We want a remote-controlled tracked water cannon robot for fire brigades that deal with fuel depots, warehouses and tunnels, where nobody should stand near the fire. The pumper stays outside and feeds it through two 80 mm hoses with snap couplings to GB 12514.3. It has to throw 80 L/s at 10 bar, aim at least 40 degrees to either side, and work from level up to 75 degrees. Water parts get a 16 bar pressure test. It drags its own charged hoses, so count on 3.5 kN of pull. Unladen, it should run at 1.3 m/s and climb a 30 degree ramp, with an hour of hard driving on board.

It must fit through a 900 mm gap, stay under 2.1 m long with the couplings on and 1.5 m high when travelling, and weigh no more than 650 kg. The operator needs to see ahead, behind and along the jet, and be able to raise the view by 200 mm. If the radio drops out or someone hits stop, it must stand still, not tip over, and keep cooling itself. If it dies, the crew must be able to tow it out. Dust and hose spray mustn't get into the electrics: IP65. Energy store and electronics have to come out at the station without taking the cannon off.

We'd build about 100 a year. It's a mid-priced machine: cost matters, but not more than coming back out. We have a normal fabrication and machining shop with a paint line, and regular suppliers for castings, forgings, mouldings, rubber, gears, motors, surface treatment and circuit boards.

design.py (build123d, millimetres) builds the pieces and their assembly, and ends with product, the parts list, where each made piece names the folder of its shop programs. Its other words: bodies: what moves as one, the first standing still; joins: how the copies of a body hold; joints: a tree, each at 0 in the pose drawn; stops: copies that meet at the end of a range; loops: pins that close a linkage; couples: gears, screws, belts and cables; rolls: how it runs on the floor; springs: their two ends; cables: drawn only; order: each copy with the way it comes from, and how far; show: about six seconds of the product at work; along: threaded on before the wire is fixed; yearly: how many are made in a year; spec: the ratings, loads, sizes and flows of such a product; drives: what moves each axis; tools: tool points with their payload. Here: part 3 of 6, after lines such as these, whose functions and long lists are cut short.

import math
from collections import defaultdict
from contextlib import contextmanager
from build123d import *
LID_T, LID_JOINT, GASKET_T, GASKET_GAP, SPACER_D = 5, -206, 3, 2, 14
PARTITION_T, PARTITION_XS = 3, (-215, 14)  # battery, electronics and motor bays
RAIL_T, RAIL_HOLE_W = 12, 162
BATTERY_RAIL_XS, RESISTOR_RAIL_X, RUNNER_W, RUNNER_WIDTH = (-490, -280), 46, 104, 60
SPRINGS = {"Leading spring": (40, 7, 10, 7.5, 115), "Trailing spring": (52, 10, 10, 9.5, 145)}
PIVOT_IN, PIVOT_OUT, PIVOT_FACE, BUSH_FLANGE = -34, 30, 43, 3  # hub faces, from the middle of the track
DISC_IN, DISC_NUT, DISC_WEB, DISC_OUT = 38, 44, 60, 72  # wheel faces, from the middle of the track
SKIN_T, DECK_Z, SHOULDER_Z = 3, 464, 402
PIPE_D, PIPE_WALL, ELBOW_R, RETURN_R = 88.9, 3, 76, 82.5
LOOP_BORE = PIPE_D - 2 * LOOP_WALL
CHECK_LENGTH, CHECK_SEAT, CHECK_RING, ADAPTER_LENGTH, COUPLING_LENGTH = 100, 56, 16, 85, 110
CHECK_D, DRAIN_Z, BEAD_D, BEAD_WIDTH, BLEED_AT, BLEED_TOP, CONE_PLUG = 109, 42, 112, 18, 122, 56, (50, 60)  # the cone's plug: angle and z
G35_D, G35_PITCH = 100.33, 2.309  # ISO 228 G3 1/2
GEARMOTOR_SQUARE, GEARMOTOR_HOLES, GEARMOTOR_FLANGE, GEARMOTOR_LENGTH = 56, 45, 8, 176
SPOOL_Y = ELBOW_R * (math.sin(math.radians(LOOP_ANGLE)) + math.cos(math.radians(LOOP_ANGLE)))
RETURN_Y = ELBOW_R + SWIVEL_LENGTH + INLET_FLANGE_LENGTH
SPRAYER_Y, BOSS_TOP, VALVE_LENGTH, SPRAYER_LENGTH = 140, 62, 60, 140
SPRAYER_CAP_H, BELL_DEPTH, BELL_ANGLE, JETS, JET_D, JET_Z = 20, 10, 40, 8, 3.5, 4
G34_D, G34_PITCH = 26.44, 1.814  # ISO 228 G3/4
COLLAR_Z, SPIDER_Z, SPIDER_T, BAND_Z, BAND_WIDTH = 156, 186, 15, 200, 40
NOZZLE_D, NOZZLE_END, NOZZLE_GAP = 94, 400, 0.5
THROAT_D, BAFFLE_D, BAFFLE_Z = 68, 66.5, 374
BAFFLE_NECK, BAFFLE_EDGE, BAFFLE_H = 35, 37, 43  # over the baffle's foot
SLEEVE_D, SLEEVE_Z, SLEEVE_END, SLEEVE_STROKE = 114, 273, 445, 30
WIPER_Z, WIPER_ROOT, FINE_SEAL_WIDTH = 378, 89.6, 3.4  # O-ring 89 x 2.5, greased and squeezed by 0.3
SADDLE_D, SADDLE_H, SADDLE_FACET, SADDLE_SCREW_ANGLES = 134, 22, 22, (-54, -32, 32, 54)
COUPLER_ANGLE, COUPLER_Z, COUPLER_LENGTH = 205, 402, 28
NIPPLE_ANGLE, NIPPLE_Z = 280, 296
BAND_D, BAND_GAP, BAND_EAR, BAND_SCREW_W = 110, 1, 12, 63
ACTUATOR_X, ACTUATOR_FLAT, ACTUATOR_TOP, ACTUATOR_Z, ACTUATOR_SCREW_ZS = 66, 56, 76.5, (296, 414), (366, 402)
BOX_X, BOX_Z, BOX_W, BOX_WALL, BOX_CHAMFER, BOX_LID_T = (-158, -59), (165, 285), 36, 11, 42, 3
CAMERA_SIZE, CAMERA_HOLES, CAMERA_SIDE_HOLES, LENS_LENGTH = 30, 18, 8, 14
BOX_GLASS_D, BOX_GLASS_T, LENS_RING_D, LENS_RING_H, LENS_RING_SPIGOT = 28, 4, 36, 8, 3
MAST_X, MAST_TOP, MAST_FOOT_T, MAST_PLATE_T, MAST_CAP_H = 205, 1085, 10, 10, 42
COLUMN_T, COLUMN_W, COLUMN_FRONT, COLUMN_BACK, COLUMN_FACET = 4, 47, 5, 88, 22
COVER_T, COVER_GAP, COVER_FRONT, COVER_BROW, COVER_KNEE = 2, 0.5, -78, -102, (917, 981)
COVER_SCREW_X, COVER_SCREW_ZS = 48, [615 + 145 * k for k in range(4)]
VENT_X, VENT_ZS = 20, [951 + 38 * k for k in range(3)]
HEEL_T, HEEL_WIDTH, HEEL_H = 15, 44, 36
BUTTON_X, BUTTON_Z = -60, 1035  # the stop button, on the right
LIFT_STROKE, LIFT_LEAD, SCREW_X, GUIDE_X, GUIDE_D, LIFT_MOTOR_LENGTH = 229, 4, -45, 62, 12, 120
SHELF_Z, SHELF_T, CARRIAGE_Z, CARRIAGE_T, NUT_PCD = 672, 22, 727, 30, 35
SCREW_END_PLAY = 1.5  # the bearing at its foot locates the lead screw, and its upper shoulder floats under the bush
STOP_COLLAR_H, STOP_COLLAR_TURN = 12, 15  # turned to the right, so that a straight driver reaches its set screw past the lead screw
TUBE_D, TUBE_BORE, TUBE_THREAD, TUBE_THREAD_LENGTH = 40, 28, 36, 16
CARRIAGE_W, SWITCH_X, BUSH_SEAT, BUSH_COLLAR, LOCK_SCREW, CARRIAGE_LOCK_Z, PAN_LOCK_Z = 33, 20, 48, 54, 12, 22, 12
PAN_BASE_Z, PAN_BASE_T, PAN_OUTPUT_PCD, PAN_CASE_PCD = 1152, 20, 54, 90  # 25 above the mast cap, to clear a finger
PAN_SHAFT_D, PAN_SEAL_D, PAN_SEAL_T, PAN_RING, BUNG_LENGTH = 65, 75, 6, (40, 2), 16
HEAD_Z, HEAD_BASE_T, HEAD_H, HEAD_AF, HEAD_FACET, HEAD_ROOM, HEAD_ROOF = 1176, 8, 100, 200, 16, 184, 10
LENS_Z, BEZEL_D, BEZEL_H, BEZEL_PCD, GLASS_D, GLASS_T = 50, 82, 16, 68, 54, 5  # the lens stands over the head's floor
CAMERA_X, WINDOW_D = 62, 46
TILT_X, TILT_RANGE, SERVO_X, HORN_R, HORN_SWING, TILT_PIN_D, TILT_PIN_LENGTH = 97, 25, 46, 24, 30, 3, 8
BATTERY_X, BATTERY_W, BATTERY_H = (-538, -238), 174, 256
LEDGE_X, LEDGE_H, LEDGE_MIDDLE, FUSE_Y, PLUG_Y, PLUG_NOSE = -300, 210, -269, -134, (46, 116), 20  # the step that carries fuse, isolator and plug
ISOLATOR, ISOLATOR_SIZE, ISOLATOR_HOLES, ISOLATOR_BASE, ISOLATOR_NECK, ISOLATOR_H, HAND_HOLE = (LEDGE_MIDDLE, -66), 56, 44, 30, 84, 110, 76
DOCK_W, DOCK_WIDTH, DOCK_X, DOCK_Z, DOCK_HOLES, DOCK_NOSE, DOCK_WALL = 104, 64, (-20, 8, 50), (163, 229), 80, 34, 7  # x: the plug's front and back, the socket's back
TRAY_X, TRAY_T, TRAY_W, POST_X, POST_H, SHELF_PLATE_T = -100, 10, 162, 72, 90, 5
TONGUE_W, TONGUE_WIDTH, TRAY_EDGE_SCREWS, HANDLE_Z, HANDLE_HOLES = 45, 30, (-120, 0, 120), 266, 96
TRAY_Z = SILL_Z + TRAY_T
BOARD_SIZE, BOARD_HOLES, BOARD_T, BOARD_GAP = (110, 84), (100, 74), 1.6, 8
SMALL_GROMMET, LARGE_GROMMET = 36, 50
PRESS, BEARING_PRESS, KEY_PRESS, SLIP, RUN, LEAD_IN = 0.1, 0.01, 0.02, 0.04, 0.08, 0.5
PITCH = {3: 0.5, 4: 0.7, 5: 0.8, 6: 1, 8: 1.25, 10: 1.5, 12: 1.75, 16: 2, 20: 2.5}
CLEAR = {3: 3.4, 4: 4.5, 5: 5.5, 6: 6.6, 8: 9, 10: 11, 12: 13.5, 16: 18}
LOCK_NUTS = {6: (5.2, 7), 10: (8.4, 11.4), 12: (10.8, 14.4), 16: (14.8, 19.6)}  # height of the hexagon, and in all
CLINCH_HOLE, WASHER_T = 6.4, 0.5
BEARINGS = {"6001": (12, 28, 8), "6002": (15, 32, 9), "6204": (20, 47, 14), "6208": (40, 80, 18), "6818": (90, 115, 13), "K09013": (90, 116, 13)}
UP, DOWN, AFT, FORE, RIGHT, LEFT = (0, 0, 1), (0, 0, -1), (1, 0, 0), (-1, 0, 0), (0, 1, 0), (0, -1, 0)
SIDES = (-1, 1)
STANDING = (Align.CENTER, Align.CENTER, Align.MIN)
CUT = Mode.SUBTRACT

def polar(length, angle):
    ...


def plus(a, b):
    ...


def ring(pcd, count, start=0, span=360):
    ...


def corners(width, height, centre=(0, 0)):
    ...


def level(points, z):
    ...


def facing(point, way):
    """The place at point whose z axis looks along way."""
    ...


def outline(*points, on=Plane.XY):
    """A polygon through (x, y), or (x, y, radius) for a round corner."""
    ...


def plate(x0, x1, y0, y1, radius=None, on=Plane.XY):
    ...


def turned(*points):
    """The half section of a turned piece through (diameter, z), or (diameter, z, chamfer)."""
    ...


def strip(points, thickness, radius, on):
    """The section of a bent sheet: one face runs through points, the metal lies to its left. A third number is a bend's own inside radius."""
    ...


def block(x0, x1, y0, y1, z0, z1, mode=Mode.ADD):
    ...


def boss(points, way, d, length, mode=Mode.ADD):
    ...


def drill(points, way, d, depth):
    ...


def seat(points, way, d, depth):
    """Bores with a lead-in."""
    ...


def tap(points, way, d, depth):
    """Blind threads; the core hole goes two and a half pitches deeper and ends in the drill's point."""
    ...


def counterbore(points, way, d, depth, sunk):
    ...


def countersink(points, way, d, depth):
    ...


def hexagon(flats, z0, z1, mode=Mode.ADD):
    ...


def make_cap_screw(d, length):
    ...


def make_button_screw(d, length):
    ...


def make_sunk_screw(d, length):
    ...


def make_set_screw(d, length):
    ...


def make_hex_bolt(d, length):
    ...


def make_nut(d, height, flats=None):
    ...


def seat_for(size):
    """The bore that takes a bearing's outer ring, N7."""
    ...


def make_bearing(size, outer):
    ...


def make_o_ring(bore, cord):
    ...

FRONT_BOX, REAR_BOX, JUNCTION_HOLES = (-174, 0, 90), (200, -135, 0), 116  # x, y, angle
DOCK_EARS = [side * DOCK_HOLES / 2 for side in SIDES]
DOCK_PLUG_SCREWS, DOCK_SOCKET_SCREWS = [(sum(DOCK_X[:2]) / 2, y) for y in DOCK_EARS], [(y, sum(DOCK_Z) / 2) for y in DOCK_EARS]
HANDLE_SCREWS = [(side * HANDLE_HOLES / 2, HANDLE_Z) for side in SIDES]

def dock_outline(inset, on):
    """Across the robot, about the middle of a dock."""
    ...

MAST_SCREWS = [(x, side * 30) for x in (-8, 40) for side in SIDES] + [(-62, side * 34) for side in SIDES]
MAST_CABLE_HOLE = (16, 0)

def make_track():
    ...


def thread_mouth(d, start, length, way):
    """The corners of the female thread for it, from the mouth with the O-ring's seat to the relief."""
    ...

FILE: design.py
def make_nozzle_body():
    run = NOZZLE_D - 2 * RUN
    groove = [(run, WIPER_Z), (WIPER_ROOT, WIPER_Z), (WIPER_ROOT, WIPER_Z + FINE_SEAL_WIDTH), (run, WIPER_Z + FINE_SEAL_WIDTH)]
    mouth = COLLAR_Z + NOZZLE_GAP  # the thread draws it onto the spider, not onto the collar
    outside = [(108, mouth, 2), (108, BAND_Z, 1), (NOZZLE_D, BAND_Z), (NOZZLE_D, BAND_Z + BAND_WIDTH + 1), (run, BAND_Z + BAND_WIDTH + 2), *groove, (run, NOZZLE_END, 1.5)]
    inside = [(88, NOZZLE_END), (THROAT_D, NOZZLE_END - 6), (THROAT_D, NOZZLE_END - 60), (76, NOZZLE_END - 110), (76, SPIDER_Z + SPIDER_T), (87, SPIDER_Z + SPIDER_T), (87, SPIDER_Z + 1)]
    with BuildPart() as part:
        revolve(turned(*outside, *inside, *thread_mouth(90, mouth, SPIDER_Z + 1 - mouth, 1)[::-1]), Axis.Z)
    return part.part


def make_baffle_stem():
    low, high = SPIDER_Z + SPIDER_T, BAFFLE_Z
    with BuildPart() as part:
        revolve(turned((0, low - 32), (12, low - 32, 1.2), (12, low - 4), (9.4, low - 4), (9.4, low), (20, low, 0.5), (20, high, 0.5), (9.4, high), (9.4, high + 4), (12, high + 4), (12, high + 18, 1.2), (0, high + 18)), Axis.Z)
    return part.part


def make_baffle():
    """It leaves sharp-edged ring gaps of 3,300 mm2 to the nozzle's lip and 3,470 to the sleeve. Behind them the water contracts
    to 2,000 mm2: 80 L/s with 10 bar in the main, as a straight jet or as a cone of 120 degrees."""
    with BuildPart() as part:
        revolve(turned((0, BAFFLE_Z), (20, BAFFLE_Z), (20, BAFFLE_Z + BAFFLE_NECK), (BAFFLE_D, BAFFLE_Z + BAFFLE_EDGE), (BAFFLE_D, BAFFLE_Z + BAFFLE_H, 1), (0, BAFFLE_Z + BAFFLE_H)), Axis.Z)
        tap([(0, 0, BAFFLE_Z)], UP, 12, 22)
    return part.part


def radial(d, angle, z):
    """The place on a round of diameter d whose z axis looks outward."""
    return facing((*polar(d / 2, angle), z), (*polar(1, angle), 0))


def saddle_holes(d, depth):
    for angle in SADDLE_SCREW_ANGLES:
        drill([(*polar(SADDLE_D / 2, angle), SLEEVE_Z + SADDLE_H / 2)], (*polar(-1, angle), 0), d, depth)


def make_spray_sleeve():
    outside = [(SLEEVE_D, SLEEVE_Z, 2), (SLEEVE_D, SLEEVE_END - 29), (146, SLEEVE_END - 24), (154, SLEEVE_END - 18), (154, SLEEVE_END, 3)]
    with BuildPart() as part:
        revolve(turned((NOZZLE_D, SLEEVE_Z, 2), *outside, (140, SLEEVE_END), (NOZZLE_D, SLEEVE_END - 14)), Axis.Z)
        block(ACTUATOR_FLAT, SLEEVE_D, -20, 20, SLEEVE_Z, ACTUATOR_Z[1], CUT)
        tap([(ACTUATOR_FLAT, 0, z) for z in ACTUATOR_SCREW_ZS], FORE, 3, 5.5)
        saddle_holes(4, SADDLE_D / 4)
        tap([(*polar(SLEEVE_D / 2, COUPLER_ANGLE), COUPLER_Z)], (*polar(-1, COUPLER_ANGLE), 0), 4, 6)
        drill([(*polar(SLEEVE_D / 2, NIPPLE_ANGLE), NIPPLE_Z)], (*polar(-1, NIPPLE_ANGLE), 0), 6, SLEEVE_D / 4)  # greases the sleeve's slide
    return part.part


def make_sleeve_saddle():
    """Guides the actuator's rod at the foot of the sleeve; each of its screws has a flat."""
    corner, inner, outer = SADDLE_D / 2 / math.cos(math.radians(SADDLE_FACET / 2)), *SADDLE_SCREW_ANGLES[2:]
    half = [polar(corner, inner - SADDLE_FACET / 2), polar(corner, inner + SADDLE_FACET / 2), (*polar(corner, outer + SADDLE_FACET / 2), 2)]
    with BuildPart() as part:
        with BuildSketch(Plane.XY.offset(SLEEVE_Z)):
            add(outline((0, 0), *[(x, -y, *more) for x, y, *more in half[::-1]], (ACTUATOR_X + 12, -10, 6), (ACTUATOR_X + 12, 10, 6), *half))
            Circle(SLEEVE_D / 2, mode=CUT)
        extrude(amount=SADDLE_H)
        drill([(ACTUATOR_X, 0, SLEEVE_Z)], UP, 10.5, SADDLE_H)
        saddle_holes(CLEAR[4], SADDLE_D / 4)
    return part.part


def make_cable_coupler():
    """The actuator's lead enters its side, and the cable from the deck plugs into its end."""
    with BuildPart() as part:
        revolve(turned((0, -5), (4, -5, 0.5), (4, 0), (12, 0), (15, 2), (15, 12), (12, 12), (12, 14), (17, 14, 1), (17, COUPLER_LENGTH - 4, 1), (11, COUPLER_LENGTH), (0, COUPLER_LENGTH)), Axis.Z)
    return part.part


def make_sleeve_actuator():
    with BuildPart() as part:
        extrude(outline((ACTUATOR_FLAT, -12), (ACTUATOR_TOP, -12, 8), (ACTUATOR_TOP, 12, 8), (ACTUATOR_FLAT, 12), on=Plane.XY.offset(ACTUATOR_Z[0])), ACTUATOR_Z[1] - ACTUATOR_Z[0], dir=UP)
        drill([(ACTUATOR_X, 0, ACTUATOR_Z[0])], UP, 10, SLEEVE_STROKE + 30)
        drill([(ACTUATOR_FLAT, 0, z) for z in ACTUATOR_SCREW_ZS], AFT, CLEAR[3], ACTUATOR_TOP)
    return part.part


def make_sleeve_rod():
    with BuildPart() as part:
        revolve(turned((0, BAND_Z - 9), (6, BAND_Z - 9, 0.5), (6, BAND_Z + BAND_WIDTH), (9.9, BAND_Z + BAND_WIDTH), (9.9, ACTUATOR_Z[0] + 30), (0, ACTUATOR_Z[0] + 30)), Axis.Z)
    return part.part


def band_half(side, saddle):
    """Half a clamp round the nozzle body, on the +x or -x side."""
    with BuildPart() as part:
        with BuildSketch() as sketch:
            Circle(BAND_D / 2)
            add(plate(-BAND_EAR, BAND_EAR, -BAND_SCREW_W - 8, BAND_SCREW_W + 8, 2))
            add(saddle)
            add(plate(side * BAND_GAP, -side * BAND_D, -BAND_D, BAND_D), mode=CUT)
            fillet([v for v in sketch.vertices() if abs(math.hypot(v.X, v.Y) - BAND_D / 2) < 0.01], 6.5)
            Circle(NOZZLE_D / 2, mode=CUT)
        extrude(amount=BAND_WIDTH)
        drill([(side * BAND_EAR, y, BAND_WIDTH / 2) for y in (-BAND_SCREW_W, BAND_SCREW_W)], (-side, 0, 0), CLEAR[6] if side > 0 else 6, BAND_EAR)
        if side > 0:
            drill([(ACTUATOR_X, 0, 0)], UP, CLEAR[6], BAND_WIDTH)
        else:
            counterbore([(-NOZZLE_D / 2 + 2, 0, z) for z in (10, 30)], FORE, 5, 14, 7.5)
    return part.part


def make_upper_band():
    return band_half(1, plate(0, ACTUATOR_X + 11, -11, 11, 9))


def make_lower_band():
    return band_half(-1, plate(BOX_X[1], 0, -24, 24, 2))


def box_outline(inset, radius, y):
    (x0, x1), (z0, z1) = BOX_X, BOX_Z
    cut = BOX_CHAMFER + 0.42 * inset
    points = [(x1 - inset, z0 + inset), (x1 - inset, z1 - inset), (x0 + inset, z1 - inset), (x0 + inset, z0 + cut), (x0 + cut, z0 + inset)]
    return outline(*[(*p, radius) for p in points], on=Plane.XZ.offset(-y))


BOX_SCREWS = [(x, z) for x in (BOX_X[0] + 6, BOX_X[1] - 6) for z in (BOX_Z[1] - 6,)] + [(BOX_X[1] - 6, BOX_Z[0] + 6), (BOX_X[0] + 5, BOX_Z[0] + BOX_CHAMFER + 4)]
BOX_CAMERA = (BOX_X[0] + 42, BOX_Z[1] - BOX_WALL - 1 - LENS_LENGTH - CAMERA_SIZE / 2)
BOX_FLOOR, BOX_GLAND = CAMERA_SIZE / 2, (BOX_X[1] - 30, -4)

def make_camera_box():
    with BuildPart() as part:
        extrude(box_outline(0, 4, -BOX_W), BOX_W + BOX_FLOOR + 8, dir=RIGHT)
        extrude(box_outline(BOX_WALL, 8.5, -BOX_W), BOX_W + BOX_FLOOR, dir=RIGHT, mode=CUT)
        extrude(box_outline(BOX_WALL - GASKET_T, 8.5 + GASKET_T, -BOX_W), GASKET_GAP, dir=RIGHT, mode=CUT)
        tap([(x, -BOX_W, z) for x, z in BOX_SCREWS], RIGHT, 3, 7)
        drill([(BOX_X[1], 0, BAND_Z + z) for z in (10, 30)], FORE, 5, BOX_WALL)
        drill([(BOX_CAMERA[0], 0, BOX_Z[1])], DOWN, 20, BOX_WALL)
        seat([(BOX_CAMERA[0], 0, BOX_Z[1])], DOWN, BOX_GLASS_D, BOX_GLASS_T + LENS_RING_SPIGOT)
        drill([(BOX_CAMERA[0] + side * CAMERA_HOLES / 2, BOX_FLOOR, BOX_CAMERA[1]) for side in SIDES], RIGHT, CLEAR[3], 8)
        drill([(*BOX_GLAND, BOX_Z[0])], UP, 20, BOX_WALL)
    return part.part


def make_camera_box_gasket():
    """Closed-cell EPDM, squeezed by a third in its rebate."""
    y = -BOX_W + (GASKET_GAP - GASKET_T) / 2
    with BuildPart() as part:
        extrude(box_outline(BOX_WALL - GASKET_T, 8.5 + GASKET_T, y), GASKET_T, dir=RIGHT)
        extrude(box_outline(BOX_WALL, 8.5, y), GASKET_T, dir=RIGHT, mode=CUT)
    return part.part


def make_camera_box_lid():
    with BuildPart() as part:
        extrude(box_outline(0, 4, -BOX_W), BOX_LID_T, dir=LEFT)
        drill([(x, -BOX_W, z) for x, z in BOX_SCREWS], LEFT, CLEAR[3], BOX_LID_T)
    return part.part


def make_lens_ring():
    """Shades the glass and keeps it in its seat."""
    spigot = BOX_GLASS_D + 0.06
    with BuildPart() as part:
        revolve(turned((23, 0.2 - LENS_RING_SPIGOT), (spigot, 0.2 - LENS_RING_SPIGOT, 0.3), (spigot, 0), (LENS_RING_D, 0), (LENS_RING_D, LENS_RING_H, 0.5), (LENS_RING_D - 4, LENS_RING_H), (23, 0)), Axis.Z)
    return part.part


def camera_side_holes(side):
    return [(-CAMERA_SIDE_HOLES, side * CAMERA_SIZE / 2, k * CAMERA_HOLES / 2) for k in SIDES]


def make_camera():
    """Looks along +x; it has two threads underneath and two in each side."""
    with BuildPart() as part:
        Box(CAMERA_SIZE, CAMERA_SIZE, CAMERA_SIZE)
        chamfer(part.edges().filter_by(Axis.Y), 2)
        boss([(CAMERA_SIZE / 2, 0, 0)], AFT, 16, LENS_LENGTH)
        drill([(0, side * CAMERA_HOLES / 2, -CAMERA_SIZE / 2) for side in SIDES], UP, 3, 8)
        for side in SIDES:
            drill(camera_side_holes(side), (0, -side, 0), 3, 8)
    return part.part


def make_glass(d, thickness):
    with BuildPart() as part:
        Cylinder(d / 2, thickness, align=STANDING)
    return part.part


# ---- Self-protection sprayer; z from the axis of the loop pipe


def make_loop_spool():
    with BuildPart() as part:
        revolve(turned((LOOP_BORE, 0), (PIPE_D, 0), (PIPE_D, RETURN_Y - SPOOL_Y), (LOOP_BORE, RETURN_Y - SPOOL_Y)), Axis.Z)
        drill([(PIPE_D / 2, 0, SPRAYER_Y - SPOOL_Y)], FORE, 22, PIPE_D / 2)
    return part.part


def pipe_nose(start, way):
    """The corners of a male G3/4 from its shoulder to its tip; the relief holds an O-ring 22 x 2.5."""
    return [(23, start), (23, start + way * 3.5), (G34_D, start + way * 3.5), (G34_D, start + way * 15, 1.3)]


def make_sprayer_boss():
    with BuildPart() as part:
        revolve(turned((16, 40), (21.8, 40, 0.5), (21.8, PIPE_D / 2), (34, PIPE_D / 2, 0.5), (34, BOSS_TOP, 0.5), *pipe_nose(BOSS_TOP, 1), (16, BOSS_TOP + 15)), Axis.Z)
    return part.part


def make_curtain_valve():
    with BuildPart() as part:
        hexagon(38, 0, VALVE_LENGTH)
        block(-18, 18, 0, 34, 12, VALVE_LENGTH - 12)
        boss([(0, 34, VALVE_LENGTH / 2)], RIGHT, 34, 38)  # coil
        drill([(0, 0, 0)], UP, 16, VALVE_LENGTH)
        for z, way in ((0, UP), (VALVE_LENGTH, DOWN)):
            drill([(0, 0, z)], way, G34_D, 17)
            drill([(0, 0, z)], way, 27, 3.5)
    return part.part


def make_sprayer_body():
    """Its jets leave the neck inside the cap."""
    top, roof = SPRAYER_LENGTH, SPRAYER_LENGTH + BELL_DEPTH
    outside = [(38, 0, 1), (38, 22), (50, 28), (50, 62, 1), (44, 62), (44, 72), (54, 72, 1), (54, top - 34), (40, top - 22), (40, top, 1)]
    neck = [(28, top), (28, roof, 0.5), (13.6, roof), (13.6, roof + 2.5), (16, roof + 2.5), (16, top + SPRAYER_CAP_H, 1), (0, top + SPRAYER_CAP_H)]
    with BuildPart() as part:
        revolve(turned((16, -15), *pipe_nose(0, -1)[::-1], *outside, *neck, (0, top + JET_Z + 2.5), (16, top + JET_Z + 2.5)), Axis.Z)
        for x, y in ring(2, JETS):
            drill([(4 * x, 4 * y, top + JET_Z)], (x, y, 0), JET_D, 12)
    return part.part


def sprayer_bell(bore):
    roof = 72 - 2 * BELL_DEPTH / math.tan(math.radians(BELL_ANGLE))
    with BuildPart() as part:
        revolve(turned((72, 0), (74, 0), (74, SPRAYER_CAP_H, 4), (bore, SPRAYER_CAP_H), (bore, BELL_DEPTH), (roof, BELL_DEPTH)), Axis.Z)
    return part.part


def make_sprayer_cap():
    """The jets spread on its cone into an umbrella of 2.4 L/s, which falls at 40 degrees and is 1,100 across at the deck."""
    return sprayer_bell(16)


# ======== Mast; x from the axis of the lift tube

MAST_FOOT_Z, COLUMN_TOP = DECK_Z + MAST_FOOT_T, MAST_TOP - MAST_PLATE_T
COVER_W = COLUMN_W + COVER_T
CAP_SCREWS_AT = [(x, side * 30) for x in (-20, 40) for side in SIDES]
SHELF_SCREW_XS, SWITCH_ZS = (18, 42), (CARRIAGE_Z + 2, CARRIAGE_Z + CARRIAGE_T + LIFT_STROKE - 2)
NUT_SCREWS = ring(NUT_PCD, 2, 90)


def mast_plan(front, extra=0, on=Plane.XY):
    """The mast's section, with its two rear corners cut off."""
    back, half, facet = COLUMN_BACK + extra, COLUMN_W + extra, COLUMN_FACET + 0.6 * extra
    return outline((front, -half, 2), (back - facet, -half, 8), (back, facet - half, 8), (back, half - facet, 8), (back - facet, half, 8), (front, half, 2), on=on)


def make_mast_foot():
    with BuildPart() as part:
        extrude(outline((COVER_FRONT, -COVER_W, 3), (COLUMN_BACK - 8, -COVER_W, 3), (COLUMN_BACK + 16, -25, 3), (COLUMN_BACK + 16, 25, 3), (COLUMN_BACK - 8, COVER_W, 3), (COVER_FRONT, COVER_W, 3)), MAST_FOOT_T, dir=UP)
        drill(level(MAST_SCREWS, 0), UP, 8, MAST_FOOT_T)
        drill(level([MAST_CABLE_HOLE], 0), UP, SMALL_GROMMET + 6, MAST_FOOT_T)
    return part.part


def make_mast_heel():
    """The block that backs the column's foot."""
    with BuildPart() as part:
        extrude(outline((-HEEL_WIDTH / 2, 0), (HEEL_WIDTH / 2, 0), (HEEL_WIDTH / 2, HEEL_H, 4), (-HEEL_WIDTH / 2, HEEL_H, 4)), HEEL_T, dir=UP)
    return part.part


def make_mast_column():
    half = [(COLUMN_BACK, COLUMN_W - COLUMN_FACET), (COLUMN_BACK - COLUMN_FACET, COLUMN_W), (COLUMN_FRONT, COLUMN_W)]
    with BuildPart() as part:
        extrude(strip([(x, -y) for x, y in half[::-1]] + half, COLUMN_T, COLUMN_T, Plane.XY.offset(MAST_FOOT_Z)), COLUMN_TOP - MAST_FOOT_Z, dir=UP)
        for side in SIDES:
            drill([(COVER_SCREW_X, side * COLUMN_W, z) for z in COVER_SCREW_ZS], (0, -side, 0), 4, COLUMN_T)
            countersink([(x, side * COLUMN_W, SHELF_Z + SHELF_T / 2) for x in SHELF_SCREW_XS], (0, -side, 0), 5, COLUMN_T)
        drill([(SWITCH_X + side * 9, -COLUMN_W, z) for z in SWITCH_ZS for side in SIDES], RIGHT, 3, COLUMN_T)
    return part.part


def make_mast_plate():
    """The lead screw enters its slot from the front, on the lift shelf."""
    front, slot = -66, 18
    with BuildPart() as part:
        extrude(mast_plan(front), MAST_PLATE_T, dir=UP)
        drill([(0, 0, 0)], UP, TUBE_D + 4, MAST_PLATE_T)
        drill([(SCREW_X, 0, 0)], UP, slot, MAST_PLATE_T)
        block(front, SCREW_X, -slot / 2, slot / 2, 0, MAST_PLATE_T, CUT)
        drill([(GUIDE_X, 0, 0)], UP, GUIDE_D + 1, MAST_PLATE_T)
        drill(level(CAP_SCREWS_AT, 0), UP, 6, MAST_PLATE_T)
    return part.part


def make_mast_cap():
    with BuildPart() as part:
        extrude(mast_plan(COVER_BROW - 4, 6), MAST_CAP_H, dir=UP)
        drill([(0, 0, 0)], UP, BUSH_COLLAR + 0.4, BUSH_FLANGE)
        seat([(0, 0, BUSH_FLANGE)], UP, BUSH_SEAT, MAST_CAP_H)
        seat([(SCREW_X, 0, 0)], UP, 14, 16)
        seat([(GUIDE_X, 0, 0)], UP, GUIDE_D, 14)
        counterbore(level(CAP_SCREWS_AT, MAST_CAP_H), DOWN, 6, MAST_CAP_H, 11)
    return part.part


def make_mast_bush():
    """Its flange is shut in between the cap and the mast plate."""
    bore, seat = TUBE_D + 0.4, BUSH_SEAT + 0.06
    with BuildPart() as part:
        revolve(turned((bore, 0, 1), (BUSH_COLLAR, 0, 1), (BUSH_COLLAR, BUSH_FLANGE), (seat, BUSH_FLANGE), (seat, MAST_CAP_H, 1), (bore, MAST_CAP_H)), Axis.Z)
    return part.part


COVER_LOW, COVER_TOP = MAST_FOOT_Z + COVER_GAP, MAST_TOP - COVER_GAP
COVER_EDGE = [(COVER_FRONT, COVER_LOW), (COVER_FRONT, COVER_KNEE[0]), (COVER_BROW, COVER_KNEE[1]), (COVER_BROW, COVER_TOP)]


def mast_cover(side):
    bend = COLUMN_BACK - COLUMN_FACET + COVER_T * math.tan(math.pi / 8)
    path = [(COVER_BROW, side * COVER_W), (bend, side * COVER_W), (bend + 19, side * (COVER_W - 19))]
    with BuildPart() as part:
        extrude(strip(path[::-side], COVER_T, 2 * COLUMN_T, Plane.XY.offset(COVER_LOW)), COVER_TOP - COVER_LOW, dir=UP)
        extrude(outline(*COVER_EDGE[:3], (COVER_BROW, COVER_LOW), on=Plane.XZ), COVER_W, both=True, mode=CUT)
        drill([(COVER_SCREW_X, side * COVER_W, z) for z in COVER_SCREW_ZS], (0, -side, 0), CLEAR[4], COVER_T)
        with BuildSketch(Plane.XZ):
            with Locations(*[(VENT_X, z) for z in VENT_ZS]):
                SlotOverall(42, 11, rotation=35)
        extrude(amount=COVER_W, both=True, mode=CUT)
        if side > 0:
            drill([(BUTTON_X, COVER_W, BUTTON_Z)], LEFT, 20.5, COVER_T)
    return part.part


def make_left_mast_cover():
    return mast_cover(-1)


def make_right_mast_cover():
    return mast_cover(1)


def make_mast_front():
    with BuildPart() as part:
        extrude(strip(COVER_EDGE[::-1], COVER_T, COVER_T, Plane.XZ), COLUMN_W, both=True)
    return part.part


def make_lift_shelf():
    half = COLUMN_W - COLUMN_T
    with BuildPart() as part:
        extrude(outline((-74, -half, 3), (56, -half, 3), (76, 18 - half, 3), (76, half - 18, 3), (56, half, 3), (-74, half, 3)), SHELF_T, dir=UP)
        drill([(SCREW_X, 0, 0)], UP, 24, SHELF_T)
        seat([(SCREW_X, 0, 0)], UP, 32, 5)
        seat([(SCREW_X, 0, SHELF_T)], DOWN, seat_for("6001"), BEARINGS["6001"][2])
        drill(level([MAST_CABLE_HOLE], 0), UP, 52, SHELF_T)
        seat([(GUIDE_X, 0, SHELF_T)], DOWN, GUIDE_D, 14)
        tap(level(corners(GEARMOTOR_HOLES, GEARMOTOR_HOLES, (SCREW_X, 0)), 0), UP, 5, 10)
        for side in SIDES:
            tap([(x, side * half, SHELF_T / 2) for x in SHELF_SCREW_XS], (0, -side, 0), 5, 10)
    return part.part


def make_lead_screw():
    """Tr16 x 4 with machined ends."""
    seat = SHELF_Z + SHELF_T
    with BuildPart() as part:
        revolve(turned((0, SHELF_Z - 16), (9.96, SHELF_Z - 16, 0.5), (9.96, seat - 9), (12 + BEARING_PRESS, seat - 9), (12 + BEARING_PRESS, seat), (16, seat), (16, MAST_TOP - SCREW_END_PLAY), (9.94, MAST_TOP - SCREW_END_PLAY), (9.94, MAST_TOP + 14, 0.5), (0, MAST_TOP + 14)), Axis.Z)
        block(4, 8, -8, 8, SHELF_Z - 16, SHELF_Z + 1, CUT)
    return part.part


def make_lead_nut():
    with BuildPart() as part:
        revolve(turned((16.1, -CARRIAGE_T), (25.96, -CARRIAGE_T, 0.5), (25.96, 0), (44, 0), (44, 8), (16.1, 8)), Axis.Z)
        drill(level(NUT_SCREWS, 0), UP, CLEAR[4], 8)
    return part.part


def make_guide_rod():
    with BuildPart() as part:
        revolve(turned((0, SHELF_Z + SHELF_T - 14), (GUIDE_D, SHELF_Z + SHELF_T - 14, 1), (GUIDE_D, MAST_TOP + 13.5, 1), (0, MAST_TOP + 13.5)), Axis.Z)
    return part.part


def make_stop_collar():
    """DIN 705 A."""
    with BuildPart() as part:
        revolve(turned((GUIDE_D, 0, 0.5), (22, 0, 0.5), (22, STOP_COLLAR_H, 0.5), (GUIDE_D, STOP_COLLAR_H, 0.5)), Axis.Z)
        drill([(0, -11, 6)], RIGHT, 6, 11)
    return part.part


def make_lift_carriage():
    with BuildPart() as part:
        extrude(outline((-68, -CARRIAGE_W, 8), (30, -CARRIAGE_W, 8), (74, -12, 3), (74, 12, 3), (30, CARRIAGE_W, 8), (-68, CARRIAGE_W, 8)), CARRIAGE_T, dir=UP)
        drill([(0, 0, 0)], UP, TUBE_THREAD, CARRIAGE_T)
        seat([(SCREW_X, 0, CARRIAGE_T)], DOWN, 26, CARRIAGE_T)
        seat([(GUIDE_X, 0, CARRIAGE_T)], DOWN, 16, CARRIAGE_T)
        tap([(SCREW_X + x, y, CARRIAGE_T) for x, y in NUT_SCREWS], DOWN, 4, 10)
        drill([(0, CARRIAGE_W, CARRIAGE_LOCK_Z)], LEFT, 6, CARRIAGE_W)
    return part.part


def make_lift_tube():
    low, high = CARRIAGE_Z + CARRIAGE_T, PAN_BASE_Z
    end = lambda z, way: [(TUBE_D, z, 0.5), (33.6, z), (33.6, z + way * 3), (TUBE_THREAD, z + way * 3), (TUBE_THREAD, z + way * TUBE_THREAD_LENGTH, 1), (TUBE_BORE, z + way * TUBE_THREAD_LENGTH, 0.5)]
    with BuildPart() as part:
        revolve(turned(*end(low, -1)[::-1], *end(high, 1)), Axis.Z)
    return part.part


def make_block_switch():
    with BuildPart() as part:
        block(-14, 14, -7, 7, 0, 8)
        counterbore([(side * 9, 0, 8) for side in SIDES], DOWN, 3, 8, 3)
    return part.part


# ======== Head; z from the top of its floor

HEAD_SCREWS = ring(207, 6, 30)
CRADLE_T, TILT_BRACKET_T, SERVO_GAP, SERVO_HOLES, SERVO_MIDDLE, TILT_SCREW_X = 3, 3, 7, 46, -8, 60
TILT_W = CAMERA_SIZE / 2 + CRADLE_T + WASHER_T + 0.1  # inside the bracket
SERVO_Y, CAMERA_BACK, TILT_TOP = TILT_W + TILT_BRACKET_T + SERVO_GAP, LENS_LENGTH + CAMERA_SIZE, HEAD_H - HEAD_ROOF - LENS_Z
SERVO_SCREWS = [(SERVO_X, SERVO_MIDDLE + side * SERVO_HOLES / 2) for side in SIDES]
CRADLE_SCREWS = [(LENS_LENGTH + CAMERA_SIZE / 2 + CAMERA_SIDE_HOLES, side * CAMERA_HOLES / 2) for side in SIDES]
TILT_SCREWS = [(TILT_SCREW_X, side * 8) for side in SIDES]
GAS_SENSOR, DESICCATOR, VIDEO_HUB, VIDEO_HUB_HOLES, POST_HOLES = (25, 74), (-25, 74), (0, -68), 54, 14


def make_pan_base():
    rebate, floor = PAN_RING[0] + 2.2 * PAN_RING[1], PAN_BASE_T - 0.8 * PAN_RING[1]  # for the O-ring under the pan drive
    with BuildPart() as part:
        revolve(turned((TUBE_THREAD, 0), (120, 0), (144, 8), (144, PAN_BASE_T, 1), (rebate, PAN_BASE_T), (rebate, floor), (TUBE_THREAD, floor)), Axis.Z)
        counterbore(level(ring(PAN_OUTPUT_PCD, 4, 45), 0), UP, 4, PAN_BASE_T, 8)
        drill([(0, 72, PAN_LOCK_Z)], LEFT, 6, 72)  # for the screw that locks the tube's thread
        drill([(0, 72, PAN_LOCK_Z)], LEFT, 7, 38)
    return part.part


def make_pan_case():
    with BuildPart() as part:
        revolve(turned((PAN_SHAFT_D + 0.1, 0), (100, 0), (100, 5), (78, 5), (78, 30, 2), (24, 30), (24, 12), (PAN_SHAFT_D + 0.1, 12)), Axis.Z)
        drill(level(ring(PAN_CASE_PCD, 4, 45), 0), UP, CLEAR[4], 5)
    return part.part


def make_pan_output():
    low = PAN_BASE_Z + PAN_BASE_T - HEAD_Z - HEAD_BASE_T
    with BuildPart() as part:
        revolve(turned((18, low), (PAN_SHAFT_D, low, 1), (PAN_SHAFT_D, 12), (23.9, 12), (23.9, 28), (18, 28)), Axis.Z)
        drill(level(ring(PAN_OUTPUT_PCD, 4, 45), low), UP, 4, 11)
    return part.part


def head_plan(z):
    """A hexagon with a narrow flat on each corner."""
    half = (HEAD_AF / 2 - HEAD_FACET) * math.tan(math.pi / 6)
    return outline(*[(*plus(polar(HEAD_AF / 2, 60 * k), polar(side * half, 60 * k + 90)), 4) for k in range(6) for side in SIDES], on=Plane.XY.offset(z))


def make_head_floor():
    with BuildPart() as part:
        extrude(head_plan(0), HEAD_BASE_T, dir=DOWN)
        drill([(0, 0, 0)], DOWN, PAN_SHAFT_D + 2, HEAD_BASE_T)
        seat([(0, 0, 0)], DOWN, PAN_SEAL_D, PAN_SEAL_T)
        drill(level(HEAD_SCREWS, 0), DOWN, CLEAR[5], HEAD_BASE_T)
        drill(level(ring(PAN_CASE_PCD, 4, 45), 0), DOWN, 4, HEAD_BASE_T)
        drill(level([(VIDEO_HUB[0] + side * VIDEO_HUB_HOLES / 2, VIDEO_HUB[1]) for side in SIDES], 0), DOWN, 3, HEAD_BASE_T)
        drill([(CAMERA_X + side * POST_HOLES / 2, 0, 0) for side in SIDES], DOWN, CLEAR[3], HEAD_BASE_T)
        drill(level([GAS_SENSOR, DESICCATOR], 0), DOWN, 16, HEAD_BASE_T)
    return part.part


def head_blank():
    """Turned round, with the crown's cone, the room, and the seat of an O-ring 186 x 2.5."""
    with BuildPart() as part:
        revolve(turned((HEAD_ROOM, 2), (191, 2), (191, 0), (232, 0), (232, HEAD_H - 19), (HEAD_AF - 2, HEAD_H), (0, HEAD_H), (0, HEAD_H - HEAD_ROOF), (HEAD_ROOM, HEAD_H - HEAD_ROOF, 4)), Axis.Z)
    return part.part


def bezel_screws(side):
    return [(side * HEAD_AF / 2, y, LENS_Z + z) for y, z in ring(BEZEL_PCD, 4, 45)]


def make_head_shell():
    blank = head_blank()
    with BuildPart() as part:
        add(blank)
        extrude(head_plan(0), HEAD_H, dir=UP, mode=Mode.INTERSECT)
        tap(level(HEAD_SCREWS, 0), UP, 5, 11)
        tap([(x - TILT_X, y, HEAD_H - HEAD_ROOF) for x, y in TILT_SCREWS], UP, 3, 6)
        for side in SIDES:
            drill([(side * HEAD_AF / 2, 0, LENS_Z)], (-side, 0, 0), WINDOW_D, 16)
            tap(bezel_screws(side), (-side, 0, 0), 3, 7)
    return part.part


def make_bezel():
    """Presses the glass onto an O-ring 49 x 2.5 that lies on the shell."""
    with BuildPart() as part:
        revolve(turned((GLASS_D + 0.4, 0), (BEZEL_D, 0, 0.5), (BEZEL_D, BEZEL_H, 2), (56, BEZEL_H), (47, GLASS_T + 4), (47, GLASS_T + 2), (GLASS_D + 0.4, GLASS_T + 2)), Axis.Z)
        counterbore(level(ring(BEZEL_PCD, 4, 45), BEZEL_H), DOWN, 3, BEZEL_H, 5)
    return part.part


def make_camera_post():
    with BuildPart() as part:
        extrude(plate(-11, 11, -15, 15, 2), LENS_Z - CAMERA_SIZE / 2, dir=UP)
        counterbore([(0, side * CAMERA_HOLES / 2, 0) for side in SIDES], UP, 3, LENS_Z, LENS_Z - CAMERA_SIZE / 2 - 8)
        tap([(side * POST_HOLES / 2, 0, 0) for side in SIDES], UP, 3, 10)
    return part.part


# Bracket and cradle have their origin on the tilt axis, at the front of the lens.
def make_tilt_bracket():
    """Hangs from the shell's roof; its two ears reach into the window, and its longer leg carries the servo."""
    out, low, back = TILT_W + TILT_BRACKET_T, SERVO_SCREWS[0][1] - 6, TILT_SCREW_X + 7
    side_view = [(-4, -4.5, 4), (11, -4.5), (11, -23, 3), (SERVO_X - 8, low, 3), (SERVO_X + 7, low, 3), (back, -4.5), (back, TILT_TOP), (11, TILT_TOP), (11, 4.5), (-4, 4.5, 4)]
    window = [(SERVO_X - HORN_R - 6, 17, 4), (SERVO_X - HORN_R + 6, 17, 4), (SERVO_X + 8, 6, 4)]
    with BuildPart() as part:
        extrude(strip([(out, low), (out, TILT_TOP), (-out, TILT_TOP), (-out, -4.5)], TILT_BRACKET_T, TILT_BRACKET_T, Plane.YZ), back, both=True)
        extrude(outline(*side_view, on=Plane.XZ), out, both=True, mode=Mode.INTERSECT)
        extrude(outline(*window, *[(x, -z, r) for x, z, r in window[::-1]], on=Plane.XZ), out, dir=RIGHT, mode=CUT)
        drill([(0, -out, 0)], RIGHT, TILT_PIN_D - KEY_PRESS, 2 * out)
        drill([(x, TILT_W, z) for x, z in SERVO_SCREWS], RIGHT, 3, TILT_BRACKET_T)
        drill(level(TILT_SCREWS, TILT_TOP), DOWN, CLEAR[3], TILT_BRACKET_T)
    return part.part


def make_camera_cradle():
    """One of two cheeks on the camera's sides. It lies flat."""
    half = [(-4, 4.5, 4), (8, 4.5), (LENS_LENGTH + 6, CAMERA_SIZE / 2, 3), (CAMERA_BACK, CAMERA_SIZE / 2, 3)]
    with BuildPart() as part:
        with BuildSketch():
            add(outline(*[(x, -y, *more) for x, y, *more in half], *half[::-1]))
            with Locations((SERVO_X - HORN_R + 3, 0)):
                SlotCenterToCenter(8, TILT_PIN_D + 0.2, mode=CUT)
        extrude(amount=CRADLE_T)
        drill([(0, 0, 0)], UP, TILT_PIN_D + 0.1, CRADLE_T)
        countersink(level(CRADLE_SCREWS, CRADLE_T), DOWN, 3, CRADLE_T)
    return part.part


# Servo and horn have their origin on the servo's shaft, level with the face of its lugs.
def make_tilt_servo():
    with BuildPart() as part:
        block(-6, 6, -6, 18, SERVO_MIDDLE - 16, SERVO_MIDDLE + 16)
        block(-6, 6, 0, 2, SERVO_MIDDLE - 27, SERVO_MIDDLE + 27)
        drill([(0, 0, z) for _, z in SERVO_SCREWS], RIGHT, CLEAR[3], 2)
        drill([(0, -6, 0)], RIGHT, 6, 8)
    return part.part


def make_tilt_horn():
    with BuildPart() as part:
        boss([(0, -10, 0)], RIGHT, 12, 3.8)
        boss([(-HORN_R, -10, 0)], RIGHT, 8, 3.8)
        block(-HORN_R, 0, -10, -6.2, -3.5, 3.5)
        boss([(0, -8, 0)], RIGHT, 5.95, 10)
        drill([(-HORN_R, -10, 0)], RIGHT, TILT_PIN_D - KEY_PRESS, 3.8)
    return part.part


# ======== Electrics

TRAY_FRONT, POSTS = PARTITION_XS[0] + PARTITION_T - TRAY_X, corners(2 * POST_X, 2 * TRAY_W - 24)
# Bought boxes: length, width, height, spacing of the two holes in their ears, screw.
UNITS = {
    "Motor driver": (120, 100, 46, 136, 5),
    "Contactor": (50, 50, 56, 66, 5),
    "Main fuse": (34, 28, 32, 46, 5),
    "Terminal block": (50, 28, 32, 66, 5),
    "Converter": (84, 56, 30, 98, 4),
    "Data radio": (60, 44, 20, 74, 4),
    "Video radio": (60, 44, 20, 74, 4),
    "Junction box": (100, 44, 26, JUNCTION_HOLES, 5),
    "Brake resistor": (284, 40, 22, 2 * RAIL_HOLE_W, 6),
    "Video hub": (42, 22, 34, VIDEO_HUB_HOLES, 3),
}
# Their places on the tray and on the shelf over it: x, y and angle.
ON_TRAY = [("Motor driver", 0, -104, 0), ("Motor driver", 0, 104, 0), ("Contactor", 44, 0, 0), ("Terminal block", -50, 0, 0)]
ON_SHELF = [("Converter", -66, 0, 90), ("Data radio", 50, -34, 0), ("Video radio", 50, 34, 0)]
BOARDS = {"Controller board": (0, -116), "Bridge board": (0, 116)}
SHELF_OPENING = (-32, 2, -50, 50)
PLUGS = {  # the sockets on each board
    "Controller board": {"supply": (-46, 20), "lamps": (-46, 3), "sensors": (-46, -17), "bus": (-22, 35), "contactor": (0, 35), "radio": (24, 35), "service": (46, 0)},
    "Bridge board": {"supply": (-46, -23), "monitor": (-46, 7), "bus": (-22, -35), "radio": (24, -35), "lift": (46, 0), "drives": (35, 35)},
}


def unit_holes(name, x=0, y=0, angle=0):
    return [plus((x, y), polar(side * UNITS[name][3] / 2, angle)) for side in SIDES]


def make_unit(name):
    length, width, height, holes, screw = UNITS[name]
    with BuildPart() as part:
        extrude(plate(-length / 2, length / 2, -width / 2, width / 2, 4), height, dir=UP)
        extrude(plate(-holes / 2 - screw - 1, holes / 2 + screw + 1, -min(width / 2, 15), min(width / 2, 15), 3), 4, dir=UP)
        drill(level(unit_holes(name), 0), UP, CLEAR[screw], 4)
    return part.part


FUSE_PLACE, ISOLATOR_SCREWS = (LEDGE_MIDDLE, FUSE_Y, 0), corners(ISOLATOR_HOLES, ISOLATOR_HOLES, ISOLATOR)
LEDGE_HOLES = level(unit_holes("Main fuse", *FUSE_PLACE) + ISOLATOR_SCREWS, LEDGE_H)


def make_battery():
    """24 L: 240 Wh and 1.8 kg a litre."""
    x0, x1 = BATTERY_X
    profile = outline((x0, 0), (x1, 0), (x1, LEDGE_H), (LEDGE_X, LEDGE_H), (LEDGE_X, BATTERY_H), (x0 + 44, BATTERY_H), (x0, BATTERY_H - 34), on=Plane.XZ)
    with BuildPart() as part:
        extrude(profile, BATTERY_W, both=True)
        for x, end in zip(BATTERY_RAIL_XS, (BATTERY_RAIL_XS[0] + 10, x1)):
            for side in SIDES:
                block(x - 10, end, side * (RAIL_HOLE_W - 10), side * BATTERY_W, 4, BATTERY_H, CUT)  # a way for the driver
                drill([(x, side * RAIL_HOLE_W, 0)], UP, CLEAR[6], 4)
        block(x1 - 50, x1, -30, 30, 48, LEDGE_H, CUT)  # a way for the cables
        block(LEDGE_X, LEDGE_MIDDLE + 20, PLUG_Y[1], PLUG_Y[1] + 30, LEDGE_H, LEDGE_H + 40)  # the socket for power and charge
        extrude(plug_nose(LEDGE_MIDDLE, LEDGE_H, 0.2), PLUG_NOSE + 1, dir=RIGHT, mode=CUT)
        block(LEDGE_MIDDLE - 5, LEDGE_MIDDLE + 5, PLUG_Y[1] + 4, PLUG_Y[1] + 8, LEDGE_H + 40, LEDGE_H + 41.6)  # the catch of the plug's latch
        drill(LEDGE_HOLES, DOWN, 5, 12)
        for y in (-110, 110):  # handles, folded flat
            middle, top = (x0 + 44 + LEDGE_X) / 2, Plane.XY.offset(BATTERY_H)
            extrude(plate(middle - 60, middle + 60, y - 25, y + 25, 12, on=top), 8, dir=UP)
            extrude(plate(middle - 52, middle + 52, y - 17, y + 17, 4, on=top), 8, dir=UP, mode=CUT)
    return part.part


def plug_nose(x, z, play=0):
    """One corner is cut off, so that the plug goes in one way only."""
    half, low, high = 14 + play, z + 6 - play, z + 30 + play
    return outline((x - half, low), (x + half, low), (x + half, high - 6), (x + half - 6, high), (x - half, high), on=Plane.XZ.offset(-PLUG_Y[1]))


def make_battery_plug():
    face = PLUG_Y[1]
    latch = outline((face - 14, 42), (face + 8.2, 42), (face + 8.2, 41), (face + 10, 41), (face + 13, 42), (face + 13, 44), (face - 14, 44), on=Plane.YZ)
    with BuildPart() as part:
        extrude(plate(-18, 18, *PLUG_Y, 3), 36, dir=UP)
        extrude(plug_nose(0, 0), PLUG_NOSE, dir=RIGHT)
        block(-5, 5, PLUG_Y[0] + 6, face - 14, 36, 44)  # grip
        extrude(latch, 5, both=True)
    return part.part


def make_isolator():
    """Its neck is gripped by the grommet in the battery's hood. The wing knob is drawn in one with it"""
    half, neck = ISOLATOR_SIZE / 2, LARGE_GROMMET - 5.4
    with BuildPart() as part:
        extrude(plate(-half, half, -half, half, 5), ISOLATOR_BASE, dir=UP)
        revolve(turned((0, 0), (neck, 0), (neck, ISOLATOR_NECK, 2), (0, ISOLATOR_NECK)), Axis.Z)
        extrude(plate(-19, 19, -5, 5, 4), ISOLATOR_H, dir=UP)
        drill(level(corners(ISOLATOR_HOLES, ISOLATOR_HOLES), 0), UP, CLEAR[5], ISOLATOR_BASE)
    return part.part


def make_dock_plug():
    """On the drawer. Its tapered nose floats by 0.5 mm, and finds the socket as the drawer is screwed home."""
    front, back, _ = DOCK_X
    with BuildPart() as part:
        block(front, back, -DOCK_WIDTH / 2, DOCK_WIDTH / 2, TRAY_Z, DOCK_Z[1])
        extrude(plate(front + 6, back - 6, DOCK_EARS[0] - 6, DOCK_EARS[1] + 6, 3, on=Plane.XY.offset(TRAY_Z)), 4, dir=UP)
        extrude(dock_outline(DOCK_WALL + 0.3, Plane.YZ.offset(back)), DOCK_NOSE - back, dir=AFT)
        chamfer(part.edges().group_by(Axis.X)[-1], 2)
        drill(level(DOCK_PLUG_SCREWS, TRAY_Z), UP, CLEAR[5], 4)
    return part.part


DOCK_FACE = PARTITION_XS[1] + PARTITION_T
DOCK_THREADS = [(DOCK_FACE, y, z) for y, z in DOCK_SOCKET_SCREWS]


def make_dock_socket():
    face, middle = Plane.YZ.offset(DOCK_FACE), sum(DOCK_Z) / 2
    with BuildPart() as part:
        extrude(dock_outline(0, face), DOCK_X[2] - DOCK_FACE, dir=AFT)
        extrude(plate(DOCK_EARS[0] - 6, DOCK_EARS[1] + 6, middle - 8, middle + 8, 3, on=face), 10, dir=AFT)
        extrude(dock_outline(DOCK_WALL, face), DOCK_NOSE + 1 - DOCK_FACE, dir=AFT, mode=CUT)
        drill(DOCK_THREADS, AFT, 5, 10)
    return part.part


def make_drawer_handle():
    """Its bail is drawn folded, in one with its plate"""
    with BuildPart() as part:
        extrude(plate(-HANDLE_HOLES / 2 - 8, HANDLE_HOLES / 2 + 8, -19, 19, 4), 2, dir=UP)
        extrude(plate(-41, 41, -18, 18, 9, on=Plane.XY.offset(2)), 6, dir=UP)
        extrude(plate(-35, 35, -12, 12, 3, on=Plane.XY.offset(2)), 6, dir=UP, mode=CUT)
        drill([(y, 0, 0) for y, _ in HANDLE_SCREWS], UP, CLEAR[5], 2)
    return part.part


def make_electronics_tray():
    """The floor of the drawer: it slides on the runners, and two tongues hold it down in the rear partition."""
    back, half = PARTITION_XS[1] - TRAY_X, TONGUE_WIDTH / 2
    tongue = lambda y: [(back - 6, y - half), (back + 5, y - half), (back + 9, y - half + 4), (back + 9, y + half - 4), (back + 5, y + half), (back - 6, y + half)]
    with BuildPart() as part:
        extrude(outline((TRAY_FRONT, -TRAY_W), (back - 6, -TRAY_W, 6), *tongue(-TONGUE_W), *tongue(TONGUE_W), (back - 6, TRAY_W, 6), (TRAY_FRONT, TRAY_W)), TRAY_T, dir=DOWN)
        drill(level(POSTS, 0), DOWN, 6, TRAY_T)
        tap([(TRAY_FRONT, y, -TRAY_T / 2) for y in TRAY_EDGE_SCREWS], AFT, 4, 11)
        drill([(x - TRAY_X, side * DOCK_W + y, 0) for x, y in DOCK_PLUG_SCREWS for side in SIDES], DOWN, 5, TRAY_T)
        for name, *place in ON_TRAY:
            drill(level(unit_holes(name, *place), 0), DOWN, UNITS[name][4], TRAY_T)
    return part.part


def make_board_shelf():
    with BuildPart() as part:
        extrude(plate(-100, 100, -TRAY_W, TRAY_W, 6), SHELF_PLATE_T, dir=DOWN)
        extrude(plate(*SHELF_OPENING, 8), SHELF_PLATE_T, dir=DOWN, mode=CUT)
        for side in SIDES:  # over the docks
            extrude(plate(DOCK_X[0] - TRAY_X - 2, 110, side * DOCK_W - DOCK_WIDTH / 2 - 4, side * DOCK_W + DOCK_WIDTH / 2 + 4, 5), SHELF_PLATE_T, dir=DOWN, mode=CUT)
        drill(level(POSTS, 0), DOWN, CLEAR[6], SHELF_PLATE_T)
        for name, *place in ON_SHELF:
            drill(level(unit_holes(name, *place), 0), DOWN, UNITS[name][4], SHELF_PLATE_T)
        drill(level([p for centre in BOARDS.values() for p in corners(*BOARD_HOLES, centre)], 0), DOWN, 3, SHELF_PLATE_T)
    return part.part


def make_post(d, height, flats, stud):
    """A hexagon spacer with a stud below and a thread above."""
    with BuildPart() as part:
        hexagon(flats, 0, height)
        boss([(0, 0, 0)], DOWN, d, stud)
        drill([(0, 0, height)], DOWN, d, min(2 * d + 2, height - 1))
    return part.part

def bare_board():
    with BuildPart() as part:
        with BuildSketch():
            RectangleRounded(*BOARD_SIZE, 3)
        extrude(amount=BOARD_T)
        drill(level(corners(*BOARD_HOLES), 0), UP, 3.2, BOARD_T)
    return part.part


def make_controller_board():
    return bare_board()


def make_bridge_board():
    return bare_board()


def make_panel_part(d, height, thread, depth, sealed):
    """A lamp, sensor, switch or socket whose threaded neck goes through a wall; a sealed one has a groove for an O-ring of 2."""
    groove = [(thread + 1.8, 0), (thread + 1.8, 1.6), (thread + 7, 1.6), (thread + 7, 0)] * sealed
    with BuildPart() as part:
        revolve(turned((0, -depth), (thread, -depth, 1), (thread, 0), *groove, (d, 0), (d, height, min(height, d) / 5), (0, height)), Axis.Z)
    return part.part


def make_stop_button():
    with BuildPart() as part:
        revolve(turned((0, -36), (20, -36, 1), (20, 0), (30, 0), (30, 10), (18, 10), (18, 18), (38, 18), (38, 28, 5), (0, 28)), Axis.Z)
    return part.part


BEACON_REACH, BEACON_TOP = 36, 26


def make_beacon_body():
    """z up; its neck goes through the wall at x = 0."""
    with BuildPart() as part:
        boss([(BEACON_REACH, 0, -42)], UP, 42, 42 + BEACON_TOP)
        boss([(0, 0, 0)], AFT, 30, BEACON_REACH - 8)
        boss([(0, 0, 0)], FORE, 20, 16)
    return part.part


def make_beacon_dome():
    with BuildPart() as part:
        revolve(outline((0, 0), (22, 0), (22, 32, 16), (0, 32), on=Plane.XZ), Axis.Z)
    return part.part


def make_antenna(length, coils):
    """A whip with loading coils, on a type N bulkhead base."""
    beads = [p for z in coils for p in ((6, z - 24), (14, z - 20), (14, z + 20), (6, z + 24))]
    with BuildPart() as part:
        revolve(turned((0, -18), (16, -18, 1), (16, 0), (22, 0), (22, 14), (14, 22), (14, 70), (18, 74), (18, 98), (8, 110), *beads, (4, length - 12), (8, length - 10), (8, length, 2), (0, length)), Axis.Z)
    return part.part


# ======== What is made, and what is bought

YELLOW, DARK, GREY, BLACK = "#dfae0a paint", "#232326 paint", "#7f8287 paint", "#19191b paint"
BROWN, COPPER, HEAD_GREY = "#7a5638 paint", "#94704c paint", "#6d7072 paint"
S235, S355, C45, CRMO, SS304 = "mild steel S235", "structural steel S355", "steel C45", "alloy steel 42CrMo4", "stainless steel 304"
ALU, ALU_SHEET, BRASS = "aluminium 6061-T6", "aluminium 5052-H32", "brass C360"

pieces, shapes = {}, {}


def made(material, finish, *names):
    for name in names:
        folder = name.lower().replace(" ", "_")
        pieces[name] = {"folder": folder, "material": material, "finish": finish}
        shapes[name] = globals()["make_" + folder]


def bought(name, what, make, *sizes, **words):
    pieces[name] = {"bought": what, **words}
    shapes[name] = lambda: make(*sizes)
    return name


def thread(male, d, point, way, length, pitch=None):
    return {"male": male, "d": d, "pitch": pitch or PITCH[d], "from": list(point), "to": list(Vector(point) + Vector(way) * length)}


def tapped(points, way, d, depth):
    return [thread(False, d, p, way, depth) for p in points]


def screw(d, length, kind="Screw"):
    standard, make = {"Screw": ("ISO4762", make_cap_screw), "Button screw": ("ISO7380", make_button_screw), "Sunk screw": ("ISO10642", make_sunk_screw), "Set screw": ("ISO4026", make_set_screw), "Bolt": ("ISO4017", make_hex_bolt)}[kind]
    return bought(f"{kind} M{d}x{length}", f"{standard} M{d}x{length}", make, d, length, material=SS304, finish="stainless steel")


def o_ring(bore, cord, rubber):
    return bought(f"O ring {bore}x{cord}", f"ORING {bore}x{cord}", make_o_ring, bore, cord, material=f"rubber {rubber}")


def panel_nut(d, flats, height=8):
    return bought(f"Panel nut M{d}", f"lock nut M{d} x 1.5", make_nut, d, height, flats, material="stainless steel 316", threads=[thread(False, d, (0, 0, 0), UP, height, 1.5)])


def panel_part(name, what, d, height, neck, depth, grams, finish, sealed=False):
    bought(name, what, make_panel_part, d, height, neck, depth, sealed, grams=grams, finish=finish, threads=[thread(True, neck, (0, 0, 0), DOWN, depth, 1.5)])


made(S235, DARK, "Hull side", "Belly", "Port frame", "Port cover", "Rim", "Screw cup", "Eye boss", "Door frame", "Front partition", "Rear partition", "Floor rail", "Runner")
made(S235, GREY, "Stern panel")
made(S235, YELLOW, "Lid", "Battery lid", "Battery hood", "Hood side", "Body lug", "Body side", "Hatch", "Nose cover", "Deck", "Deck rib", "Deck doubler", "Tail wall", "Left shoulder", "Right shoulder")
made(ALU_SHEET, YELLOW, "Nose plate")
made("foam", "black rubber", "Lid gasket", "Port gasket", "Camera box gasket")
made(S355, DARK, "Suspension plate", "Pivot pin", "Anchor pin", "Stop pin", "Rebound pin", "Tension post", "Tension cheek", "Tension lug", "Idler slider", "Clamp plate", "Bearing cartridge")
made(S355, GREY, "Tension web")
made(S355, BROWN, "Trailing arm", "Leading arm", "Crank pin", "Pivot hub", "Wheel hub", "Road wheel", "Idler", "Carrier roller")
made(S355, BROWN, "Roller bracket", "Bracket gusset")
made(ALU, BROWN, "Roller block")
made(ALU, COPPER, "Pivot cap", "Wheel cap", "Roller cap")
made(CRMO, "zinc steel", "Wheel axle", "Roller axle", "Drive shaft")
made(C45, "zinc steel", "Pivot washer")
made(C45, "#4a3a2e paint", "Sprocket hub", "Hub washer")
made("wear steel 450 HB", "#5c4736 paint", "Sprocket")
made("spring steel", BROWN, *SPRINGS)
made(SS304, "stainless steel", "Main pipe", "Tail spool", "Stand plate", "Stand foot", "Main flange", "Spider", "Baffle stem", "Sprayer body", "Guide rod", "Tilt bracket")
made("brass C260", "brass", "Camera cradle")
made(SS304, YELLOW, "Riser flange", "Inlet flange", "Inlet cone", "Monitor base", "Swivel flange", "Swivel spigot", "Stop lug", "Loop spool", "Sprayer boss")
made(SS304, BLACK, "Inlet neck", "Inlet fork", "Check housing")
made(SS304, "#3a3a3c paint", "Barrel")
made(ALU, "aluminium", "Bezel", "Lift shelf", "Lift carriage", "Lift tube", "Camera post")
made(ALU, YELLOW, "Swivel housing", "Swivel cover", "Upper band", "Lower band", "Camera box")
made(ALU_SHEET, YELLOW, "Camera box lid")
made(CRMO, "zinc steel", "Worm")
made(ALU, "#1d1d20 paint", "Hand knob", "Nozzle body", "Baffle", "Spray sleeve", "Sleeve saddle", "Sprayer cap", "Pan base", "Lens ring")
made(S235, GREY, "Mast foot", "Mast heel", "Mast column", "Mast plate")
made(S235, YELLOW, "Left mast cover", "Right mast cover", "Mast front")
made(ALU, HEAD_GREY, "Mast cap", "Head floor", "Head shell")
made("acetal (POM)", "black plastic", "Mast bush")
made(ALU_SHEET, "aluminium", "Electronics tray", "Board shelf")
made("FR4", "green plastic", "Controller board", "Bridge board")

# Threads on made pieces
pieces["Check housing"]["threads"] = [thread(False, G35_D, (0, 0, CHECK_LENGTH - 6), DOWN, 18, G35_PITCH), thread(False, 12, (-CHECK_D / 2, 0, DRAIN_Z), AFT, 8.5, 1.5)]
for name, d in (("Wheel axle", 16), ("Roller axle", 10)):
    pieces[name]["threads"] = [thread(True, d, (0, 0, side * DISC_NUT), (0, 0, side), math.ceil(LOCK_NUTS[d][1]) + 1) for side in SIDES]
pieces["Barrel"]["threads"] = [thread(True, 90, (0, 0, COLLAR_Z + 5), UP, 25, 2)]
pieces["Nozzle body"]["threads"] = [thread(False, 90, (0, 0, COLLAR_Z + NOZZLE_GAP + 6), UP, 20.5, 2)]
pieces["Baffle stem"]["threads"] = [thread(True, 12, (0, 0, BAFFLE_Z + 4), UP, 14), thread(True, 12, (0, 0, SPIDER_Z + SPIDER_T - 4), DOWN, 28)]
pieces["Baffle"]["threads"] = tapped([(0, 0, BAFFLE_Z)], UP, 12, 22)
pieces["Sprayer body"]["threads"] = [thread(True, 16, (0, 0, SPRAYER_LENGTH + SPRAYER_CAP_H), DOWN, SPRAYER_CAP_H - BELL_DEPTH - 2.5, 1.5), thread(True, G34_D, (0, 0, -3.5), DOWN, 11.5, G34_PITCH)]
pieces["Sprayer boss"]["threads"] = [thread(True, G34_D, (0, 0, BOSS_TOP + 3.5), UP, 11.5, G34_PITCH)]
pieces["Sprayer cap"]["threads"] = [thread(False, 16, (0, 0, BELL_DEPTH), UP, SPRAYER_CAP_H - BELL_DEPTH, 1.5)]
pieces["Lift tube"]["threads"] = [thread(True, TUBE_THREAD, (0, 0, z + 3 * way[2]), way, 13, 1.5) for z, way in ((CARRIAGE_Z + CARRIAGE_T, DOWN), (PAN_BASE_Z, UP))]
pieces["Lift carriage"]["threads"] = [thread(False, TUBE_THREAD, (0, 0, 0), UP, CARRIAGE_T, 1.5)]
pieces["Pan base"]["threads"] = [thread(False, TUBE_THREAD, (0, 0, 0), UP, PAN_BASE_T, 1.5)]

for name, outer, share in (("inner", False, 0.35), ("outer", True, 0.65)):
    for size, what, material, grams in (
        ("6001", "sealed ball bearing 6001-2RS", "bearing steel 100Cr6", 22),
        ("6002", "sealed ball bearing 6002-2RS", "bearing steel 100Cr6", 30),
        ("6204", "sealed ball bearing 6204-2RS", "bearing steel 100Cr6", 106),
        ("6208", "sealed ball bearing 6208-2RS", "bearing steel 100Cr6", 370),
        ("6818", "sealed ball bearing 6818-2RS, stainless", "stainless steel 420", 280),
        ("K09013", "sealed four-point thin-section bearing 90 x 116 x 13, stainless", "stainless steel 420", 310),
    ):
        bought(f"Bearing {size} {name}", what, make_bearing, size, outer, material=material, grams=round(grams * share))

bought("Track", "flame-retardant rubber track with steel cores and cords, 150 x 72 x 41", make_track, material="rubber CR", finish="#1c1c1d rubber", grams=21000)
